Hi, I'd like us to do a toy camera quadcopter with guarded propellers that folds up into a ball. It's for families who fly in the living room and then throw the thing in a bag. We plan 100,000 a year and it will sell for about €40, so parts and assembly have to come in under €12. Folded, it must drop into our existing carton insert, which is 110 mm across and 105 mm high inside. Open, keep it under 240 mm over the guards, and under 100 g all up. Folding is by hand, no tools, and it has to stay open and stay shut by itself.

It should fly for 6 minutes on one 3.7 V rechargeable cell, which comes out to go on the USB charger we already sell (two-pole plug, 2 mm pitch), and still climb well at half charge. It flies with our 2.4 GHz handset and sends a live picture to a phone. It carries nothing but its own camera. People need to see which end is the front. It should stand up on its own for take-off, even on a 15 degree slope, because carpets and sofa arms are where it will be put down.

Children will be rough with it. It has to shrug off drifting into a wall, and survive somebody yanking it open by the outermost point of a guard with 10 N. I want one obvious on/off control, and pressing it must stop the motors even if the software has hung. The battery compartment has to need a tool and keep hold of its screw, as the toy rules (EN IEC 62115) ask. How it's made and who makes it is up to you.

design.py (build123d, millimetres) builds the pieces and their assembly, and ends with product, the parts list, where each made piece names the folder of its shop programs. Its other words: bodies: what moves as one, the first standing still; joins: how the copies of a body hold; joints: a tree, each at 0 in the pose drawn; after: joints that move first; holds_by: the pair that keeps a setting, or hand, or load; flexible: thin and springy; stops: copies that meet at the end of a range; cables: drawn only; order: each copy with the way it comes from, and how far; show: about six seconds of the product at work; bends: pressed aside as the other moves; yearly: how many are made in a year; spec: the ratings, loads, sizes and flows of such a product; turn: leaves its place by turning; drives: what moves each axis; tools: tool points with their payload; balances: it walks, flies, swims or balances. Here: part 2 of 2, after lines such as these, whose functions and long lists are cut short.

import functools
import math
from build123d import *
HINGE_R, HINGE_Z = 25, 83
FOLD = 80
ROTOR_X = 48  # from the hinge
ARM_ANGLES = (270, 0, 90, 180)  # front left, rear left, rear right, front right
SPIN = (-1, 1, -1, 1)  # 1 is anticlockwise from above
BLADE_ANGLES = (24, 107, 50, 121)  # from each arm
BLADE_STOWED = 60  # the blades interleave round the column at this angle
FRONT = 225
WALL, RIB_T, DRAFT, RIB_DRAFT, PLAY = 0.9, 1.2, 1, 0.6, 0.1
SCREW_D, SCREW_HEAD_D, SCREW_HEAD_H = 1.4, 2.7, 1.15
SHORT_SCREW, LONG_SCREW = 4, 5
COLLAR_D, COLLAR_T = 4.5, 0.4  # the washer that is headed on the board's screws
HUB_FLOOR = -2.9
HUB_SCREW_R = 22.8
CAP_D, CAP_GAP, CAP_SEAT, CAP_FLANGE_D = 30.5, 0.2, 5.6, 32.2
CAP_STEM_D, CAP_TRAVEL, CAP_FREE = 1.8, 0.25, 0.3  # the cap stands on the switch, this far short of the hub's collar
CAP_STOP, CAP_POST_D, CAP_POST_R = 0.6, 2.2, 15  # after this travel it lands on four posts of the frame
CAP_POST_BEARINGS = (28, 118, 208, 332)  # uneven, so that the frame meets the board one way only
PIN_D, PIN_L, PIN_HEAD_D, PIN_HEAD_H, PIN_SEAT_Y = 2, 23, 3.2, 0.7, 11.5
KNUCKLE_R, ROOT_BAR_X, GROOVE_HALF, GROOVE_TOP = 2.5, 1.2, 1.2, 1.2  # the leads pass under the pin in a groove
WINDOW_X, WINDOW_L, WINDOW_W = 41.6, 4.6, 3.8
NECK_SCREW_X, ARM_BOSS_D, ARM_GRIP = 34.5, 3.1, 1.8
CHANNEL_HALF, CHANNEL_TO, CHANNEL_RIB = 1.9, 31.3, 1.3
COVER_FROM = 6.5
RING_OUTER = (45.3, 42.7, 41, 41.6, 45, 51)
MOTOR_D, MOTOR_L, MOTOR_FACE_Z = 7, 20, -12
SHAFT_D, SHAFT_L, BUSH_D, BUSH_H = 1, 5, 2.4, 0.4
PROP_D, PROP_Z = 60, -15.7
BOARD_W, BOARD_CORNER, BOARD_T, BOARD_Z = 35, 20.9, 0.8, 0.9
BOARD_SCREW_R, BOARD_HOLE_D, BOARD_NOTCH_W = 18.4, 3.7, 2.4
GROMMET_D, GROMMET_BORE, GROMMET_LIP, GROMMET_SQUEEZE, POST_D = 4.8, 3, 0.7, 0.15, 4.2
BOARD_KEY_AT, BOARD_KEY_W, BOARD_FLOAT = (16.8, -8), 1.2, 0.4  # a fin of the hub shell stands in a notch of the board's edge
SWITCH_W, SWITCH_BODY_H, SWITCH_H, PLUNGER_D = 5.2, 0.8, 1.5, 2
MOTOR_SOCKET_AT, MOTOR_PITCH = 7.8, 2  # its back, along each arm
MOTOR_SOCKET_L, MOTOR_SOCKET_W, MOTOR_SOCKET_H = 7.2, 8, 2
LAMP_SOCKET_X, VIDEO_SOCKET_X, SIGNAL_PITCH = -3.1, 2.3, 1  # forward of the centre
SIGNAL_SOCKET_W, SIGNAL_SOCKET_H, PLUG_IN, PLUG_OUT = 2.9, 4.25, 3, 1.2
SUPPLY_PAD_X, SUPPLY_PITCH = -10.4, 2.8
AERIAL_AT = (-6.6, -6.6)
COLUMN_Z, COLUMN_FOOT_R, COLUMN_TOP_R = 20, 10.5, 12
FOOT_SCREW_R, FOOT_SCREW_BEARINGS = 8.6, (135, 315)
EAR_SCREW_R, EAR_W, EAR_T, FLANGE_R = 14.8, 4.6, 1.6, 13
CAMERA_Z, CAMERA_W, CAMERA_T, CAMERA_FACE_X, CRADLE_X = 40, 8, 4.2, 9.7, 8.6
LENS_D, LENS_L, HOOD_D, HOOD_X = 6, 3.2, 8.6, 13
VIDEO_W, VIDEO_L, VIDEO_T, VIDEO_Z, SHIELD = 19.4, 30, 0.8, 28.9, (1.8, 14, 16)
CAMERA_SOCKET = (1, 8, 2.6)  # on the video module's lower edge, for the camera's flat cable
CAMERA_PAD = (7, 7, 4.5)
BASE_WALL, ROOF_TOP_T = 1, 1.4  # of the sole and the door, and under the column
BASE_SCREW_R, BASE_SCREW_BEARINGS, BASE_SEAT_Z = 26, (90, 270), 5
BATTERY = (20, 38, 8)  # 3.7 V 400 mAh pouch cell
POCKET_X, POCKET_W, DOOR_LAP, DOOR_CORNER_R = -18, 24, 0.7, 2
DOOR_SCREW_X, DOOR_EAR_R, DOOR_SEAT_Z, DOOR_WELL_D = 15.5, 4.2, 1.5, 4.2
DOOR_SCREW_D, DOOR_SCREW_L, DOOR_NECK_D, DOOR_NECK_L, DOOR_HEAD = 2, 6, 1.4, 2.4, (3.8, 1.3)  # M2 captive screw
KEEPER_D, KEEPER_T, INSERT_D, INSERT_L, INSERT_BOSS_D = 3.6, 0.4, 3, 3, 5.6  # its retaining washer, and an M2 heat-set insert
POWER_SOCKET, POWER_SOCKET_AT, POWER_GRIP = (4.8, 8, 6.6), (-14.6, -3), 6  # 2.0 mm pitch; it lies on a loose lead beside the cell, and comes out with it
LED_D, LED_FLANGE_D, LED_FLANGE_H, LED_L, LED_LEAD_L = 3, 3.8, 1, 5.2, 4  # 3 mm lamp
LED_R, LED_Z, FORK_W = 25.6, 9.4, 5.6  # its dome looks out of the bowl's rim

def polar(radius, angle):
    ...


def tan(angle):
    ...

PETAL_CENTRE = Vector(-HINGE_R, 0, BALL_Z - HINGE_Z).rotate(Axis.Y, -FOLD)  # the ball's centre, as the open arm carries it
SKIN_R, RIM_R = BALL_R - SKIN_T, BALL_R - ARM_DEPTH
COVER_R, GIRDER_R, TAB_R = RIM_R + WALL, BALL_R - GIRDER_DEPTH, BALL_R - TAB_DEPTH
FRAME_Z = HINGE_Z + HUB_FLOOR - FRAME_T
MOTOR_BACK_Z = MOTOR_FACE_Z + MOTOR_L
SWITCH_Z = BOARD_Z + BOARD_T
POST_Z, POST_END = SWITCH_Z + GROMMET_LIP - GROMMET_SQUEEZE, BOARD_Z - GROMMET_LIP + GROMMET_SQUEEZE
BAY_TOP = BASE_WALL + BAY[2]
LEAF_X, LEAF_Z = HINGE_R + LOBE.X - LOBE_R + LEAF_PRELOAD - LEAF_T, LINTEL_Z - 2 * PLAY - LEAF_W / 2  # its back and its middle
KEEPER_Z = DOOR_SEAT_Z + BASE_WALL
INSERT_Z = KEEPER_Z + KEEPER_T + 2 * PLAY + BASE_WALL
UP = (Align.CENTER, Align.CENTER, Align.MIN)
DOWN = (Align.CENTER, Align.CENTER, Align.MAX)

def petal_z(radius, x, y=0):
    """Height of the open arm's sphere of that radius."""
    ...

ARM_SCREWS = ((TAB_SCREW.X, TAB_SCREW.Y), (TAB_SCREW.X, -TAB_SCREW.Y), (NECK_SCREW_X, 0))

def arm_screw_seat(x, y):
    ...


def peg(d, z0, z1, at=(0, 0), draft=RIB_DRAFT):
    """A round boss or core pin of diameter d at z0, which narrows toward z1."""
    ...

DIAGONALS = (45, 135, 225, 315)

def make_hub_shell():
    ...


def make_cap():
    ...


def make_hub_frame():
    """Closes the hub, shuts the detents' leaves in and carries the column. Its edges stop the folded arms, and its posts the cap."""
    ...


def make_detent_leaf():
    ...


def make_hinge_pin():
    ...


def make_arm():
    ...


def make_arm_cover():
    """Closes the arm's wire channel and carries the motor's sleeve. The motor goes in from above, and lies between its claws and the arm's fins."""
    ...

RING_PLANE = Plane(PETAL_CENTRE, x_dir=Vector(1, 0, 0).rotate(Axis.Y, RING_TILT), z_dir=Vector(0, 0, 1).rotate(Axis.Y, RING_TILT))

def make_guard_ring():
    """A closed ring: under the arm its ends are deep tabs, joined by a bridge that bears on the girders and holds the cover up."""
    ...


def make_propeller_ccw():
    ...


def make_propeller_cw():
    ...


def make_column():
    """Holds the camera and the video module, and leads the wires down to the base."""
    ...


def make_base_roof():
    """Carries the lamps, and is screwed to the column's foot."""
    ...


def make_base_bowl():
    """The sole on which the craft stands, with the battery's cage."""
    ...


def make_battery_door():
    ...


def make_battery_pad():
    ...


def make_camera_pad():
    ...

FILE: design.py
# ---- Flight board
def board_corners():
    half = BOARD_W / 2
    cut = BOARD_CORNER * math.sqrt(2) - half
    return [tuple(Vector(half, y).rotate(Axis.Z, angle))[:2] for angle in (0, 90, 180, 270) for y in (-cut, cut)]


def make_flight_board():
    with BuildPart() as board:
        with BuildSketch():
            Polygon(*board_corners(), align=None)
            with PolarLocations(BOARD_SCREW_R, 4, 45):
                Circle(BOARD_HOLE_D / 2, mode=Mode.SUBTRACT)
                Rectangle(BOARD_HOLE_D, BOARD_NOTCH_W, align=(Align.MIN, Align.CENTER), mode=Mode.SUBTRACT)
            with Locations([polar(CAP_POST_R, bearing) for bearing in CAP_POST_BEARINGS]):
                Circle(CAP_POST_D / 2 + BOARD_FLOAT, mode=Mode.SUBTRACT)
            with Locations((BOARD_KEY_AT[0] - BOARD_FLOAT, BOARD_KEY_AT[1])):
                Rectangle(BOARD_W, BOARD_KEY_W + 2 * BOARD_FLOAT, align=(Align.MIN, Align.CENTER), mode=Mode.SUBTRACT)
        extrude(amount=BOARD_T)
    return board.part


# ---- Bought parts
def make_screw(length, collar=False):
    with BuildPart() as screw:
        Cylinder(SCREW_D / 2, length, align=DOWN)
        Cylinder(SCREW_HEAD_D / 2, SCREW_HEAD_H, align=UP)
        chamfer(screw.edges().sort_by(Axis.Z)[0], 0.55)
        fillet(screw.edges().sort_by(Axis.Z)[-1], 0.5)
        if collar:
            Cylinder(COLLAR_D / 2, COLLAR_T, align=UP)
        with Locations((0, 0, SCREW_HEAD_H)):
            Box(1.5, 0.35, 0.6, align=DOWN, mode=Mode.SUBTRACT)
            Box(0.35, 1.5, 0.6, align=DOWN, mode=Mode.SUBTRACT)
    return screw.part


def make_door_screw():
    """Necked under its head, where the washer keeps it in the door."""
    with BuildPart() as screw:
        Cylinder(DOOR_NECK_D / 2, DOOR_NECK_L, align=DOWN)
        add(peg(DOOR_SCREW_D, -DOOR_NECK_L, -DOOR_SCREW_L, draft=0))
        Cylinder(DOOR_HEAD[0] / 2, DOOR_HEAD[1], align=UP)
        chamfer(screw.edges().sort_by(Axis.Z)[0], 0.25)
        fillet(screw.edges().sort_by(Axis.Z)[-1], 0.5)
        with Locations((0, 0, DOOR_HEAD[1])):
            Box(2.1, 0.45, 0.8, align=DOWN, mode=Mode.SUBTRACT)
            Box(0.45, 2.1, 0.8, align=DOWN, mode=Mode.SUBTRACT)
    return screw.part


def make_bush(outer, bore, length):
    with BuildPart() as bush:
        Cylinder(outer / 2, length, align=DOWN)
        Hole(bore / 2)
    return bush.part


def make_motor():
    """The can, shaft end down, with its face at z = 0."""
    with BuildPart() as motor:
        Cylinder(MOTOR_D / 2, MOTOR_L, align=UP)
        fillet(motor.edges().sort_by(Axis.Z)[0], 0.5)
        Cylinder(BUSH_D / 2, BUSH_H, align=DOWN)
        add(peg(SHAFT_D + 0.04, -BUSH_H, MOTOR_L - 2, draft=0), mode=Mode.SUBTRACT)
    return motor.part


def make_motor_shaft():
    with BuildPart() as shaft:
        add(peg(SHAFT_D, -SHAFT_L, MOTOR_L - 2, draft=0))
        chamfer(shaft.edges().sort_by(Axis.Z)[0], 0.15)
    return shaft.part


def make_grommet():
    with BuildPart() as grommet:
        Cylinder(BOARD_HOLE_D / 2, BOARD_T, align=UP)
        Cylinder(GROMMET_D / 2, GROMMET_LIP, align=DOWN)
        with Locations((0, 0, BOARD_T)):
            Cylinder(GROMMET_D / 2, GROMMET_LIP, align=UP)
        Hole(GROMMET_BORE / 2)
    return grommet.part


def make_switch():
    with BuildPart() as switch:
        Box(SWITCH_W, SWITCH_W, SWITCH_BODY_H, align=UP)
        add(peg(PLUNGER_D + PLAY, SWITCH_BODY_H, CAP_TRAVEL, draft=0), mode=Mode.SUBTRACT)
    return switch.part


def make_plunger():
    with BuildPart() as plunger:
        add(peg(PLUNGER_D, 2 * CAP_TRAVEL, SWITCH_H, draft=0))
    return plunger.part


def make_socket(width, depth, height):
    """A keyed socket with its mouth at z = 0, looking down."""
    with BuildPart() as socket:
        Box(depth, width, height, align=UP)
        Box(depth - 1, width - 1, PLUG_IN, align=UP, mode=Mode.SUBTRACT)
        with Locations((depth / 2, 0)):
            Box(1.2, 1, PLUG_IN, align=UP, mode=Mode.SUBTRACT)
    return socket.part


def make_plug(width, depth, grip=PLUG_OUT):
    with BuildPart() as plug:
        Box(depth - 0.98, width - 0.98, PLUG_IN, align=UP)
        with Locations((depth / 2 - 0.4, 0)):
            Box(0.6, 0.9, PLUG_IN, align=UP)
        Box(depth, width, grip, align=DOWN)
    return plug.part


def make_camera():
    with BuildPart() as camera:
        Box(CAMERA_W, CAMERA_W, CAMERA_T, align=DOWN)
        Cylinder(LENS_D / 2, LENS_L, align=UP)
        add(peg(LENS_D - 2, LENS_L, LENS_L - 0.8, draft=55), mode=Mode.SUBTRACT)
    return camera.part


def make_video_module():
    with BuildPart() as module:
        Box(VIDEO_T, VIDEO_W, VIDEO_L, align=UP)
        with Locations((VIDEO_T / 2, 0, CAMERA_Z - VIDEO_Z)):
            Box(*SHIELD, align=(Align.MIN, Align.CENTER, Align.CENTER))
        chamfer(module.edges().group_by(Axis.X)[-1].sort_by(Axis.Z)[0], CAMERA_SOCKET[0] + 2 * PLAY)
        with Locations((VIDEO_T / 2, 0)):
            Box(*CAMERA_SOCKET, align=(Align.MIN, Align.CENTER, Align.MIN))
    return module.part


def make_battery():
    with BuildPart() as battery:
        Box(*BATTERY, align=UP)
        fillet(battery.edges(), 1.5)
    return battery.part


def make_led():
    with BuildPart() as led:
        Cylinder(LED_D / 2, LED_L, align=UP)
        fillet(led.edges().sort_by(Axis.Z)[-1], LED_D / 2 - PLAY)
        Cylinder(LED_FLANGE_D / 2, LED_FLANGE_H, align=UP)
        with GridLocations(2.5, 0, 2, 1):
            Box(0.5, 0.5, LED_LEAD_L, align=DOWN)
    return led.part


# ---- Places
HUB = Pos(0, 0, HINGE_Z)
BODY = Rot(0, 0, FRONT)
COLUMN = BODY * Pos(0, 0, COLUMN_Z)
BOARD = Pos(0, 0, HINGE_Z + BOARD_Z)
ARMS = [Rot(0, 0, angle) * Pos(HINGE_R, 0, HINGE_Z) for angle in ARM_ANGLES]
MOTORS = [arm * Pos(ROTOR_X, 0, MOTOR_FACE_Z) for arm in ARMS]
PROPS = [arm * Pos(ROTOR_X, 0, PROP_Z) * Rot(0, 0, angle) for arm, angle in zip(ARMS, BLADE_ANGLES)]
LEAVES = [HUB * Rot(0, 0, angle) * Location(Plane((LEAF_X, 0, LEAF_Z), x_dir=(0, 1, 0), z_dir=(1, 0, 0))) for angle in ARM_ANGLES]
MOTOR_PLUGS = [BOARD * Rot(0, 0, angle) * Pos(MOTOR_SOCKET_AT + MOTOR_SOCKET_L, 0, -MOTOR_SOCKET_H / 2) * Rot(0, -90, 0) * Rot(0, 0, 180) for angle in ARM_ANGLES]
LAMP_PLUG, VIDEO_PLUG = (BOARD * BODY * Pos(x, 0, -SIGNAL_SOCKET_H) for x in (LAMP_SOCKET_X, VIDEO_SOCKET_X))
POWER_Z = BASE_WALL + POWER_SOCKET[2] / 2
POWER_PLUG = BODY * Pos(*POWER_SOCKET_AT, POWER_Z) * Pos(0, POWER_SOCKET[1] / 2) * Rot(90, 0, 0)
LEDS = [Rot(0, 0, angle) * Pos(LED_R, 0, LED_Z) * Rot(0, 90, 0) * Rot(0, 0, 90) for angle in ARM_ANGLES]
FACING_FORWARD, FROM_BELOW = Rot(0, 90, 0), Rot(180, 0, 0)
LAMP_SOCKET_L, VIDEO_SOCKET_L = ((poles + 2) * SIGNAL_PITCH for poles in (4, 3))

if __name__ == "__main__":
    arm, cover, ring, pin, leaf = make_arm(), make_arm_cover(), make_guard_ring(), make_hinge_pin(), make_detent_leaf()
    motor, shaft, led, grommet = make_motor(), make_motor_shaft(), make_led(), make_grommet()
    clockwise, anticlockwise = make_propeller_cw(), make_propeller_ccw()
    long_screw, collar_screw = make_screw(LONG_SCREW), make_screw(SHORT_SCREW, collar=True)
    motor_socket, motor_plug = make_socket(MOTOR_SOCKET_W, MOTOR_SOCKET_H, MOTOR_SOCKET_L), make_plug(MOTOR_SOCKET_W, MOTOR_SOCKET_H)
    assembly = Compound(children=[
        HUB * make_hub_shell(),  # Hub shell-1
        HUB * make_cap(),  # Cap-1
        HUB * make_hub_frame(),  # Hub frame-1
        COLUMN * make_column(),  # Column-1
        BODY * make_base_roof(),  # Base roof-1
        BODY * make_base_bowl(),  # Base bowl-1
        BODY * make_battery_door(),  # Battery door-1
        *[place * arm for place in ARMS],  # Arm
        *[place * cover for place in ARMS],  # Arm cover
        *[place * ring for place in ARMS],  # Guard ring
        *[place * Pos(0, PIN_SEAT_Y, 0) * Rot(-90, 0, 0) * pin for place in ARMS],  # Hinge pin
        *[place * leaf for place in LEAVES],  # Detent leaf
        *[place * motor for place in MOTORS[1::2]],  # Motor CW
        *[place * motor for place in MOTORS[::2]],  # Motor CCW
        *[place * shaft for place in MOTORS[1::2]],  # Motor shaft CW
        *[place * shaft for place in MOTORS[::2]],  # Motor shaft CCW
        *[place * clockwise for place in PROPS[::2]],  # Propeller CW
        *[place * anticlockwise for place in PROPS[1::2]],  # Propeller CCW
        BOARD * make_flight_board(),  # Flight board-1
        *[BOARD * Pos(polar(BOARD_SCREW_R, angle)) * grommet for angle in DIAGONALS],  # Grommet
        HUB * Pos(0, 0, SWITCH_Z) * make_switch(),  # Power switch-1
        HUB * Pos(0, 0, SWITCH_Z) * make_plunger(),  # Switch plunger-1
        *[place * motor_socket for place in MOTOR_PLUGS],  # Motor socket
        *[place * motor_plug for place in MOTOR_PLUGS],  # Motor plug
        LAMP_PLUG * make_socket(LAMP_SOCKET_L, SIGNAL_SOCKET_W, SIGNAL_SOCKET_H),  # Lamp socket-1
        LAMP_PLUG * make_plug(LAMP_SOCKET_L, SIGNAL_SOCKET_W),  # Lamp plug-1
        VIDEO_PLUG * make_socket(VIDEO_SOCKET_L, SIGNAL_SOCKET_W, SIGNAL_SOCKET_H),  # Video socket-1
        VIDEO_PLUG * make_plug(VIDEO_SOCKET_L, SIGNAL_SOCKET_W),  # Video plug-1
        COLUMN * Pos(CAMERA_FACE_X, 0, CAMERA_Z) * FACING_FORWARD * make_camera(),  # Camera-1
        COLUMN * Pos(CAMERA_FACE_X - CAMERA_T - CAMERA_PAD[2], 0, CAMERA_Z) * FACING_FORWARD * make_camera_pad(),  # Camera pad-1
        COLUMN * Pos(0, 0, VIDEO_Z) * make_video_module(),  # Video module-1
        BODY * Pos(0, 0, BAY_TOP - BATTERY[2]) * make_battery(),  # Battery-1
        BODY * Pos(0, 0, BASE_WALL) * make_battery_pad(),  # Battery pad-1
        POWER_PLUG * make_socket(POWER_SOCKET[2], POWER_SOCKET[0], POWER_SOCKET[1]),  # Battery socket-1
        POWER_PLUG * make_plug(POWER_SOCKET[2], POWER_SOCKET[0], POWER_GRIP),  # Battery plug-1
        *[place * led for place in LEDS[::3]],  # Green LED
        *[place * led for place in LEDS[1:3]],  # Blue LED
        *[place * Pos(*at, arm_screw_seat(*at)) * FROM_BELOW * long_screw for place in ARMS for at in ARM_SCREWS],  # Arm screw
        *[HUB * Pos(*polar(BOARD_SCREW_R, angle), POST_END) * FROM_BELOW * collar_screw for angle in DIAGONALS],  # Board screw
        *[Pos(*polar(HUB_SCREW_R, angle), FRAME_Z) * FROM_BELOW * long_screw for angle in DIAGONALS],  # Hub screw
        *[Pos(*polar(EAR_SCREW_R, angle), FRAME_Z - EAR_T) * FROM_BELOW * long_screw for angle in DIAGONALS],  # Column screw
        *[COLUMN * Pos(*polar(FOOT_SCREW_R, angle), -ROOF_TOP_T) * FROM_BELOW * long_screw for angle in FOOT_SCREW_BEARINGS],  # Roof screw
        *[BODY * Pos(*polar(BASE_SCREW_R, angle), BASE_SEAT_Z) * FROM_BELOW * long_screw for angle in BASE_SCREW_BEARINGS],  # Base screw
        BODY * Pos(DOOR_SCREW_X, 0, DOOR_SEAT_Z) * FROM_BELOW * make_door_screw(),  # Door screw-1
        BODY * Pos(DOOR_SCREW_X, 0, KEEPER_Z + KEEPER_T) * make_bush(KEEPER_D, DOOR_NECK_D, KEEPER_T),  # Retaining washer-1
        BODY * Pos(DOOR_SCREW_X, 0, INSERT_Z + INSERT_L) * make_bush(INSERT_D, DOOR_SCREW_D, INSERT_L),  # Door insert-1
    ])


# ---- Wiring
MOTOR_WIRE, LAMP_WIRE, SUPPLY_WIRE, BATTERY_WIRE, FLAT_CABLE, AERIAL_L = 0.8, 0.6, 1.6, 1.6, 0.2, 30  # over the insulation: AWG 28, 32, 20 and 20
WIRE_Y, WIRE_ROUND_BOSS = 1.2, 2.1  # each motor lead runs this far beside the arm's middle
BIGHT_R = 2
FLAT_LOOP_Z = 20  # the camera's cable, 33 mm long, reaches the video module at the column's mouth, and then hangs down to here


def point(place, *at):
    return [round(v, 3) for v in (place * Pos(*at)).position]


def direction(place, *way):
    return [round(v, 4) for v in ((place * Pos(*way)).position - place.position).normalized()]


def wire(d, colour, place, stations):
    """A lead through stations (body, point, direction), given in the coordinates of place."""
    return {"d": d, "finish": f"{colour} plastic", "through": [[body, point(place, *at), direction(place, *way)] for body, at, way in stations]}


def motor_lead(k, side):
    """Along the arm's channel, under the pin and the leaf, and up to its plug. Folding slackens it."""
    arm, y, pole = f"arm {k + 1}", side * GROOVE_HALF / 2, side * MOTOR_PITCH / 2
    middle = (SKIN_R + COVER_R) / 2
    channel = [(arm, (x, side * aside, petal_z(middle, x, aside)), (-1, 0, (x - PETAL_CENTRE.X) / (petal_z(middle, x, aside) - PETAL_CENTRE.Z)))
               for x, aside in ((NECK_SCREW_X, WIRE_ROUND_BOSS), (CHANNEL_TO - 1, WIRE_Y), (22, WIRE_Y), (13, WIRE_Y), (COVER_FROM, WIRE_Y))]
    plug = (MOTOR_SOCKET_AT + MOTOR_SOCKET_L + PLUG_OUT - HINGE_R, pole, BOARD_Z - MOTOR_SOCKET_H / 2)
    colours = ("red", "blue") if SPIN[k] > 0 else ("white", "black")
    return wire(MOTOR_WIRE, colours[side < 0], ARMS[k], [
        (arm, (ROTOR_X, side * 0.8, MOTOR_BACK_Z), (0, 0, 1)), (arm, (ROTOR_X - 2, side * 0.8, 13.5), (-0.6, 0, 0.8)), (arm, (WINDOW_X, side * 1.1, 16.2), (-1, side * 0.2, 0.15)), *channel,
        (arm, (3.2, y, 2.6), (-0.45, 0, -0.9)), (arm, (1.7, y, -0.6), (-0.5, 0, -0.87)), ("hub", (LEAF_X - HINGE_R - 0.5, y, HUB_FLOOR - MOTOR_WIRE / 2), (-1, 0, 0)), ("hub", plug, (-1, 0, 0))])


def bight(x, y, z, way, step=1):
    """A half turn of a lead that arrives at x going up (way = 1) or down (-1), and leaves one bend further forward (step = 1) or back (-1)."""
    return [((x, y, z), (0, 0, way)), ((x + step * BIGHT_R, y, z + way * BIGHT_R), (step, 0, 0)), ((x + 2 * step * BIGHT_R, y, z), (0, 0, -way))]


def round_base(radius, bearing, z, way):
    """A station at that radius and bearing; way: outward, anticlockwise and up."""
    return (*polar(radius, bearing), z), tuple(Vector(way).rotate(Axis.Z, bearing))


def lamp_leg(bearing, side):
    return tuple(Vector(LED_R - LED_LEAD_L, side * 1.25, LED_Z).rotate(Axis.Z, bearing))


def lamp_lead(bearing, side):
    """Straight down the column behind the video module, and in a slack loop over the battery to the first lamp of one colour."""
    y, down, z = (side / 2 + math.copysign(1, 180 - bearing)) * SIGNAL_PITCH, (0, 0, -1), BAY_TOP + 1
    top, apart = HINGE_Z + BOARD_Z - SIGNAL_SOCKET_H - PLUG_OUT, -side * LAMP_WIRE
    return wire(LAMP_WIRE, "red" if side > 0 else "black", BODY, [("hub", at, way) for at, way in (
        ((LAMP_SOCKET_X, y, top), down), ((LAMP_SOCKET_X, y, COLUMN_Z + VIDEO_Z), down), round_base(3.8 + apart, bearing - 190, COLUMN_Z - 2, down),
        round_base(7 + apart, bearing - 140, z, (0.3, 1, 0)), round_base(8 + apart, bearing - 50, z, (0.3, 1, 0)), round_base(15, bearing + 4 * side, z, (1, 0, 0)),
        (lamp_leg(bearing, side), round_base(0, bearing, 0, (1, 0, -0.3))[1]))])


def lamp_link(bearing, side):
    """From that lamp's leg on to the second of its colour."""
    return wire(LAMP_WIRE, "red" if side > 0 else "black", BODY, [("hub", at, way) for at, way in (
        (lamp_leg(bearing, side), round_base(0, bearing, 0, (-1, 0.5, 0.6))[1]), round_base(19.5 + side * LAMP_WIRE, bearing + 45, BAY_TOP + 2.4, (0, 1, 0)),
        (lamp_leg(bearing + 90, -side), round_base(0, bearing + 90, 0, (1, 0.5, -0.6))[1]))])


def supply_lead(side):
    """From the battery's socket, in a loop under the roof that lets it hang 30 mm out of the hatch, and up the column to the flight board."""
    x, y = POWER_SOCKET_AT
    up, pad, apart, bend = (0, 0, 1), (SUPPLY_PAD_X, side * SUPPLY_PITCH / 2), side * (SUPPLY_WIRE + PLAY) / 2, 3 * SUPPLY_WIRE
    back, z = y - POWER_SOCKET[1] / 2, POWER_Z + 2 * bend
    return wire(SUPPLY_WIRE, "red" if side > 0 else "black", BODY, [("hub", at, way) for at, way in (
        ((x, back, POWER_Z + side), (0, -1, 0)), ((x, back - bend + apart, z - bend), up), ((x + bend, back - bend + apart, z), (1, 0, 0)),
        ((bend, back - bend + apart, z), (1, 0, 0)), ((2.2 * bend - apart, -1.2 * bend, z), (0, 1, 0)), ((bend, -apart, z), (-1, 0, 0)), ((0, -apart, z + bend), up),
        ((-7, -apart, COLUMN_Z + 13), up), ((pad[0] + 1.5, -pad[1], COLUMN_Z + VIDEO_Z), (-0.05, 0, 1)), ((pad[0] + 0.4, -pad[1], FRAME_Z - 1), up), ((pad[0], -pad[1], HINGE_Z + BOARD_Z), up))])


def battery_lead(side):
    """Along the cell's upper edge and back to its plug."""
    x, y = POWER_SOCKET_AT
    start, end = Vector(-BATTERY[0] / 2 - BATTERY_WIRE / 3, 0, BAY_TOP + 1 - side * BATTERY_WIRE / 2), Vector(x, 0, POWER_Z + side)
    across, along, mouth = end - start, Vector(0, 1, 0), y + POWER_SOCKET[1] / 2 + POWER_GRIP
    return wire(BATTERY_WIRE, "red" if side > 0 else "black", BODY, [("hub", tuple(at), tuple(way)) for at, way in (
        (start - along * BATTERY[1] / 4 - Vector(-1, 0, 2), along + Vector(-0.3, 0, 0.5)), (start + along * mouth, along),
        (start + along * (mouth + across.length / 2) + across / 2, across), (end + along * mouth, -along))])


def video_lead(pole):
    """In a slack loop beside the camera."""
    y, top, aside = pole * SIGNAL_PITCH, HINGE_Z + BOARD_Z - SIGNAL_SOCKET_H - PLUG_OUT, -6 + pole * 0.8
    return wire(LAMP_WIRE, ("yellow", "red", "black")[pole], BODY, [("hub", at, way) for at, way in (
        ((VIDEO_SOCKET_X, y, top), (0, 0, -1)), ((3 + 2 * BIGHT_R, aside, top - 11), (0, 0, -1)), *bight(3 + 2 * BIGHT_R, aside, COLUMN_Z + CAMERA_Z - 2, -1, -1),
        ((3, aside, top - 6), (0, 0, 1)), ((VIDEO_T / 2, aside, top - 3.4), (-1, 0, 0)))])


def camera_cable():
    front, back = CAMERA_FACE_X - CAMERA_T + 0.5, (VIDEO_T + CAMERA_SOCKET[0]) / 2
    return wire(FLAT_CABLE, "orange", COLUMN, [("hub", at, way) for at, way in (
        ((front, 0, CAMERA_Z - CAMERA_W / 2), (0, 0, -1)), ((front, 0, FLAT_LOOP_Z), (0, 0, -1)), (((front + back) / 2, 0, FLAT_LOOP_Z - (front - back) / 2), (-1, 0, 0)),
        ((back, 0, FLAT_LOOP_Z), (0, 0, 1)), ((back, 0, VIDEO_Z), (0, 0, 1)))])


# ---- The product
ARM_NUMBERS = (1, 2, 3, 4)
HAND = {1: "CW-1", 2: "CCW-1", 3: "CW-2", 4: "CCW-2"}
MOTOR_HAND = {1: "CCW-1", 2: "CW-1", 3: "CCW-2", 4: "CW-2"}
LAMP = {1: "Green LED-1", 2: "Blue LED-1", 3: "Blue LED-2", 4: "Green LED-2"}
WHITE, GOLD = "#ecebe4 plastic", "#a48a52 paint"
BELOW, ABOVE = [0, 0, -1], [0, 0, 1]
# Each motor: 0.7 ohm and 0.73 mN m/A. Cell, protection, plug and leads: 0.065 ohm, so 3.7 V sag to 3.2 with all four at full throttle; estimates
ROTOR_TORQUE, ROTOR_STALL, ROTOR_RPM = 0.00136, 0.0033, 23000  # N m at 1.95 A, N m at 4.6 A, and under the propeller's load at that sag
ROTOR_THRUST = 0.295  # N at that speed: the four lift 1.4 times the weight at half charge, and hover at 1.35 A each
HAND_FORCE = 10  # N, on a ring's tip as the arm is pulled open, or on a motor as its propeller is pressed on


def copies(name, count):
    return [f"{name}-{n + 1}" for n in range(count)]


def moulded(folder, finish=WHITE, material="ABS"):
    return {"folder": folder, "material": material, "finish": finish}


def bought(name, finish, grams, material=None):
    return {"bought": name, "finish": finish, "grams": grams, **({"material": material} if material else {})}


def stowed(k, turns=0):
    """The rotor's angle at which arm k can fold, after so many turns in its own direction."""
    return BLADE_STOWED - BLADE_ANGLES[k - 1] + SPIN[k - 1] * 360 * turns


def arm_screws(k):
    return copies("Arm screw", k * len(ARM_SCREWS))[-len(ARM_SCREWS):]


def arm_steps(k):
    return [
        {"group": f"pod {k}", "steps": [{"put": [f"Arm cover-{k}"]}, {"put": [f"Motor {MOTOR_HAND[k]}", f"Motor shaft {MOTOR_HAND[k]}"], "from": ABOVE, "travel": 38}]},
        {"group": f"arm {k}", "steps": [
            {"put": [f"Arm-{k}"]}, {"put": [f"@pod {k}"], "from": BELOW, "travel": 35}, {"put": [f"Guard ring-{k}"], "from": BELOW, "travel": 40},
            {"put": arm_screws(k), "from": BELOW, "travel": 12}]}]


def hinge_steps(k):
    return [{"put": [f"@arm {k}"], "from": BELOW, "travel": 35}, {"put": [f"Hinge pin-{k}"], "from": direction(ARMS[k - 1], 0, 1, 0), "travel": PIN_L + 3},
            {"put": [f"Detent leaf-{k}"], "from": BELOW, "travel": 8},
            {"put": [f"Motor plug-{k}"], "path": [[(PLUG_IN + 0.5) * v for v in direction(ARMS[k - 1], 1, 0, 0)], [0, 0, -15]]}]


product = {
    "name": "Folding ball quadcopter with camera",
    "yearly": 100000,
    "pieces": {
        "Hub shell": moulded("hub_shell", material="PA6-GF30"),
        "Cap": moulded("cap", GOLD),
        "Hub frame": moulded("hub_frame", material="PA6-GF30"),
        "Column": moulded("column"),
        "Base roof": moulded("base_roof"),
        "Base bowl": moulded("base_bowl"),
        "Battery door": moulded("battery_door"),
        "Arm": moulded("arm", material="PA6-GF30"),
        "Arm cover": moulded("arm_cover"),
        "Guard ring": moulded("guard_ring", GOLD),
        "Propeller CW": moulded("propeller_cw", material="PP"),
        "Propeller CCW": moulded("propeller_ccw", material="PP"),
        "Hinge pin": {"folder": "hinge_pin", "material": "cold-heading steel C10C", "finish": "blackened steel"},
        "Detent leaf": {"folder": "detent_leaf", "material": "stainless spring steel 301", "finish": "steel", "flexible": True},
        "Flight board": {"folder": "flight_board", "material": "FR4", "finish": "green plastic"},
        "Battery pad": {"folder": "battery_pad", "material": "foam", "finish": "black foam"},
        "Camera pad": {"folder": "camera_pad", "material": "foam", "finish": "black foam"},
        **{f"{part} {hand}": bought(f"coreless motor 7 x 20 3.7 V 0.7 ohm 7 W {hand}, 1 mm shaft", finish, grams, "steel")
           for hand in ("CW", "CCW") for part, finish, grams in (("Motor", "blackened steel", 3.1), ("Motor shaft", "steel", 0.14))},
        "Power switch": bought("tactile switch 5.2 x 5.2 x 1.5, 3.4 N, 50 mA", "steel", 0.05),
        "Switch plunger": bought("tactile switch 5.2 x 5.2 x 1.5, 3.4 N, 50 mA", "black plastic", 0.01),
        "Motor socket": bought("2-pole 2.0 mm low-profile right-angle board socket, 6.5 A", "#e8e0c8 plastic", 0.16, "PA6"),
        "Motor plug": bought("2-pole 2.0 mm low-profile crimp plug, 6.5 A", "white plastic", 0.08, "PA6"),
        "Lamp socket": bought("4-pole 1.0 mm upright board socket, 1 A", "#e8e0c8 plastic", 0.08, "PA6"),
        "Lamp plug": bought("4-pole 1.0 mm crimp plug, 1 A", "white plastic", 0.05, "PA6"),
        "Video socket": bought("3-pole 1.0 mm upright board socket, 1 A", "#e8e0c8 plastic", 0.07, "PA6"),
        "Video plug": bought("3-pole 1.0 mm crimp plug, 1 A", "white plastic", 0.04, "PA6"),
        "Battery socket": bought("2-pole 2.0 mm wire socket with 1 mm banana pins, 15 A", "white plastic", 0.3, "PA6"),
        "Battery plug": bought("2-pole 2.0 mm banana plug with grip, 15 A", "white plastic", 0.3, "PA6"),
        "Camera": bought("fixed-focus camera module 8 x 8, 0.3 MP", "black plastic", 0.6),
        "Video module": bought("Wi-Fi video module 2.4 GHz 3.7 V 0.7 W", "#1c4a8c plastic", 2.2),
        "Battery": bought("lithium-polymer cell 3.7 V 400 mAh 40C, 38 x 20 x 8, with protection circuit and thermistor", "aluminium", 10.5),
        "Green LED": {"bought": "LED 3", "finish": "#30e060 plastic"},
        "Blue LED": {"bought": "LED 3", "finish": "#2040f0 plastic"},
        "Grommet": bought("silicone grommet 4.8 x 2.2, bore 3, for a 3.7 mm hole", "black rubber", 0.02, "silicone"),
        **{f"{name} screw": {"bought": f"TAPPING {SCREW_D}x{LONG_SCREW}"} for name in ("Arm", "Hub", "Column", "Roof", "Base")},
        "Door screw": {**bought(f"captive pan-head screw M{DOOR_SCREW_D} x {DOOR_SCREW_L}, necked", "zinc steel", 0.2, "steel"),
                       "threads": [{"male": True, "d": DOOR_SCREW_D, "pitch": 0.4, "from": [0, 0, -DOOR_NECK_L], "to": [0, 0, -DOOR_SCREW_L]}]},
        "Retaining washer": {**bought(f"nylon push-on retaining washer for M{DOOR_SCREW_D}", "white plastic", 0.01, "PA6"), "flexible": True},
        "Door insert": {"bought": f"INSERT M{DOOR_SCREW_D}x{INSERT_L}"},
        "Board screw": {**bought(f"washer-head tapping screw {SCREW_D} x {SHORT_SCREW}", "zinc steel", 0.1, "steel"),
                        "threads": [{"male": True, "d": SCREW_D, "pitch": -0.5, "from": [0, 0, 0], "to": [0, 0, -SHORT_SCREW]}]},
    },
    "bodies": {
        "hub": ["Hub shell-1"],
        "button": ["Cap-1", "Switch plunger-1"],  # the cap only stands on the plunger, and can lift by its free play
        **{f"arm {k}": [f"Arm-{k}", f"Arm cover-{k}", f"Guard ring-{k}", f"Motor {MOTOR_HAND[k]}", *arm_screws(k)] for k in ARM_NUMBERS},
        **{f"propeller {k}": [f"Propeller {HAND[k]}", f"Motor shaft {MOTOR_HAND[k]}"] for k in ARM_NUMBERS},
    },
    "joins": [
        *[[f"Hinge pin-{k}", "Hub shell-1", "press"] for k in ARM_NUMBERS],
        *[[f"Motor {MOTOR_HAND[k]}", f"Arm cover-{k}", "press"] for k in ARM_NUMBERS],
        *[[f"Propeller {HAND[k]}", f"Motor shaft {MOTOR_HAND[k]}", "press"] for k in ARM_NUMBERS],
        # The plugs hold by their contacts and small catches, and pull out by hand
        *[[f"Motor plug-{k}", f"Motor socket-{k}", "press"] for k in ARM_NUMBERS],
        *[[f"{name} plug-1", f"{name} socket-1", "press"] for name in ("Lamp", "Video", "Battery")],
        *[[name, "Flight board-1", "solder"] for name in (*copies("Motor socket", 4), "Lamp socket-1", "Video socket-1", "Power switch-1")],
        ["Battery socket-1", "Battery door-1", "rests"],
        ["Door insert-1", "Base bowl-1", "press"],
        ["Battery pad-1", "Battery door-1", "glue"],
        ["Camera pad-1", "Camera-1", "glue"],
    ],
    "joints": [
        # No rotor locks a fold: its blades are only turned aside by hand first, so that they miss the base and each other
        *[{"name": f"fold {k}", "type": "hinge", "on": "hub", "moves": f"arm {k}", "at": point(place, 0, 0, 0), "axis": direction(place, 0, 1, 0), "range": [0, FOLD],
           "after": {f"rotor {k}": stowed(k)}, "holds_by": [f"Detent leaf-{k}", f"Arm-{k}"]} for k, place in zip(ARM_NUMBERS, ARMS)],
        *[{"name": f"rotor {k}", "type": "hinge", "on": f"arm {k}", "moves": f"propeller {k}", "at": point(place, 0, 0, 0), "axis": ABOVE} for k, place in zip(ARM_NUMBERS, MOTORS)],
        {"name": "power", "type": "slide", "on": "hub", "moves": "button", "at": point(HUB, 0, 0, CAP_SEAT), "axis": BELOW, "range": [0, CAP_TRAVEL], "holds_by": ["Switch plunger-1", "Power switch-1"]},
    ],
    "stops": [
        *[{"joint": f"fold {k}", "at": 0, "between": [f"Arm-{k}", "Hub shell-1"]} for k in ARM_NUMBERS],
        *[{"joint": f"fold {k}", "at": FOLD, "between": [f"Arm-{k}", "Hub frame-1"]} for k in ARM_NUMBERS],
        {"joint": "power", "at": CAP_TRAVEL, "between": ["Switch plunger-1", "Power switch-1"]},
    ],
    "bends": [[f"Detent leaf-{k}", f"Arm-{k}"] for k in ARM_NUMBERS],
    "drives": [{"joint": f"rotor {k}", "by": [f"Motor {MOTOR_HAND[k]}", f"Motor shaft {MOTOR_HAND[k]}"], "rated": ROTOR_TORQUE, "peak": ROTOR_STALL, "speed": ROTOR_RPM * 6, "brake": False} for k in ARM_NUMBERS],
    "tools": [{"on": "Camera-1", "at": point(COLUMN, CAMERA_FACE_X + LENS_L, 0, CAMERA_Z), "payload_kg": 0}],
    "balances": True,

    # Rails: VBAT, 3.7 V from the cell (16 A), about 5.7 A in hover, 8.1 A at full throttle and 14.5 A with all four motors at rest, through the 15 A plug and two leads to the flight board.
    #   VSW, VBAT behind the power latch, 0.3 A: video module (three leads), lamps and regulator. +3V3, 40 mA: controller, gyro, barometer, radio, red LED.
    # Motors 1 to 4: VBAT, a 5 A MOSFET and a 10 milliohm shunt each, 1.95 A and 4.6 A stalled, by a 6.5 A plug and two leads through the hinge and the arm. No brakes or encoders.
    #   Each shunt has its own analogue input: over 3 A for 0.2 s is a stall, and the controller stops all four. The cell's protection circuit stands for a fuse.
    # Lamps: a resistor for each colour and one common MOSFET, 15 mA a lamp, by four leads down the column. Camera: by its flat cable to a socket on the video module.
    # Stop: the cap's switch pulses the controller's reset pin through a capacitor, whatever its program does. Its outputs let go, the pull-downs shut all four MOSFETs,
    #   and the latch drops as the cap is released. The latch is only taken up when the cap has been held for 2 s from off.
    "cables": [
        *[motor_lead(k, side) for k in range(4) for side in (1, -1)],
        *[lead(bearing, side) for lead in (lamp_lead, lamp_link) for bearing in (135, 315) for side in (1, -1)],
        *[lead(side) for lead in (supply_lead, battery_lead) for side in (1, -1)],
        *[video_lead(pole) for pole in (-1, 0, 1)],
        camera_cable(),
        wire(LAMP_WIRE, "grey", BOARD, [("hub", (*AERIAL_AT, 0), BELOW), ("hub", (*AERIAL_AT, -5), BELOW), *[("hub", (*polar(8.6, FRONT + 48), -z), BELOW) for z in (16, AERIAL_L - 1)]]),
        wire(LAMP_WIRE, "grey", COLUMN, [("hub", (0, 6, VIDEO_Z), BELOW), ("hub", (0, 6, WALL + 1), BELOW)]),
    ],
    # The lamp and supply leads go up the column while it is empty, and the camera's cable is plugged in at its mouth. The leads are joined to the board before the hub is shut,
    # their slack is drawn out at the foot, and the roof passes over the lamps and the battery's socket. These are listed where they are seated
    "order": [
        *[step for k in ARM_NUMBERS for step in arm_steps(k)],
        {"group": "board", "steps": [
            {"put": ["Flight board-1"]}, {"put": ["Power switch-1", "Switch plunger-1"], "from": ABOVE, "travel": 5},
            {"put": [*copies("Motor socket", 4), "Lamp socket-1", "Video socket-1"], "from": BELOW, "travel": 8}, {"put": copies("Grommet", 4), "from": BELOW, "travel": 5}]},
        {"group": "camera", "steps": [{"put": ["Camera-1"]}, {"put": ["Camera pad-1"], "from": direction(BODY, -1, 0, 0), "travel": 5}]},
        {"group": "column", "steps": [
            {"put": ["Column-1"]}, {"put": ["@camera"], "path": [[(LENS_L + 0.5) * v for v in direction(BODY, -1, 0, 0)], [0, 0, 30]]},
            {"put": ["Video module-1"], "from": ABOVE, "travel": VIDEO_L + 5}, {"put": ["Hub frame-1"], "from": ABOVE, "travel": 8},
            {"put": copies("Column screw", 4), "from": BELOW, "travel": 8}]},
        {"group": "door", "steps": [{"put": ["Battery door-1"]}, {"put": ["Battery pad-1"], "from": ABOVE, "travel": 5}]},
        {"group": "bowl", "steps": [{"put": ["Base bowl-1"]}, {"put": ["Door insert-1"], "from": ABOVE, "travel": 8}]},
        {"group": "battery", "steps": [{"put": ["Battery socket-1"]}, {"put": ["Battery plug-1"], "from": direction(BODY, 0, 1, 0), "travel": 6}]},
        {"put": ["Hub shell-1"]},
        {"put": ["Cap-1"], "from": BELOW, "travel": 18},
        {"put": ["@board"], "from": BELOW, "travel": 12},
        {"put": copies("Board screw", 4), "from": BELOW, "travel": 10},
        *[step for k in ARM_NUMBERS for step in hinge_steps(k)],
        {"put": ["Lamp plug-1", "Video plug-1"], "from": BELOW, "travel": 8},
        {"put": ["@column"], "from": BELOW, "travel": 12},
        {"put": copies("Hub screw", 4), "from": BELOW, "travel": 8},
        {"put": ["Base roof-1"], "from": BELOW, "travel": 6},
        {"put": copies("Roof screw", len(FOOT_SCREW_BEARINGS)), "from": BELOW, "travel": 18},
        {"put": list(LAMP.values()), "from": BELOW, "travel": 10},
        {"put": ["@bowl"], "from": BELOW, "travel": 14},
        {"put": copies("Base screw", len(BASE_SCREW_BEARINGS)), "from": BELOW, "travel": 12},
        {"put": ["Battery-1"], "from": BELOW, "travel": 14},
        {"put": ["@battery"], "from": BELOW, "travel": 12},
        {"put": ["Retaining washer-1"], "from": BELOW, "travel": 6},
        {"put": ["@door"], "turn": {"at": point(BODY, POCKET_X - DOOR_LAP, 0, BASE_WALL), "axis": direction(BODY, 0, 1, 0), "angle": 15}, "from": direction(BODY, 1, 0, -tan(15)), "travel": 20},
        {"put": ["Door screw-1"], "from": BELOW, "travel": 8},  # the craft lies on its back; the thread goes through the washer, which then stays on the neck
        {"put": [f"Propeller {HAND[k]}" for k in ARM_NUMBERS], "from": BELOW, "travel": 8},
    ],
    "show": [
        {"move": {"power": CAP_TRAVEL}, "seconds": 0.2},
        {"move": {"power": 0}, "light": True, "seconds": 0.2},
        {"move": {f"rotor {k}": stowed(k, 6) for k in ARM_NUMBERS}, "seconds": 2.6, "steady": True},
        {"move": {f"fold {k}": FOLD for k in ARM_NUMBERS}, "seconds": 1.6},
        {"move": {f"fold {k}": 0 for k in ARM_NUMBERS}, "seconds": 1.6},
    ],
    "spec": {"grams": 84, "volts": 3.7, "run_hours": 0.1, "loads": [
        *[{"on": f"Motor {MOTOR_HAND[k]}", "newtons": ROTOR_THRUST, "way": ABOVE} for k in ARM_NUMBERS],
        {"on": "Guard ring-2", "newtons": HAND_FORCE, "way": ABOVE, "at": point(ARMS[1], *RING_PLANE.from_local_coords(Vector(0, 0, SKIN_R).rotate(Axis.Y, RING_OUTER[0] - 3)))},
        {"on": f"Motor {MOTOR_HAND[3]}", "newtons": HAND_FORCE, "way": ABOVE}]},
}
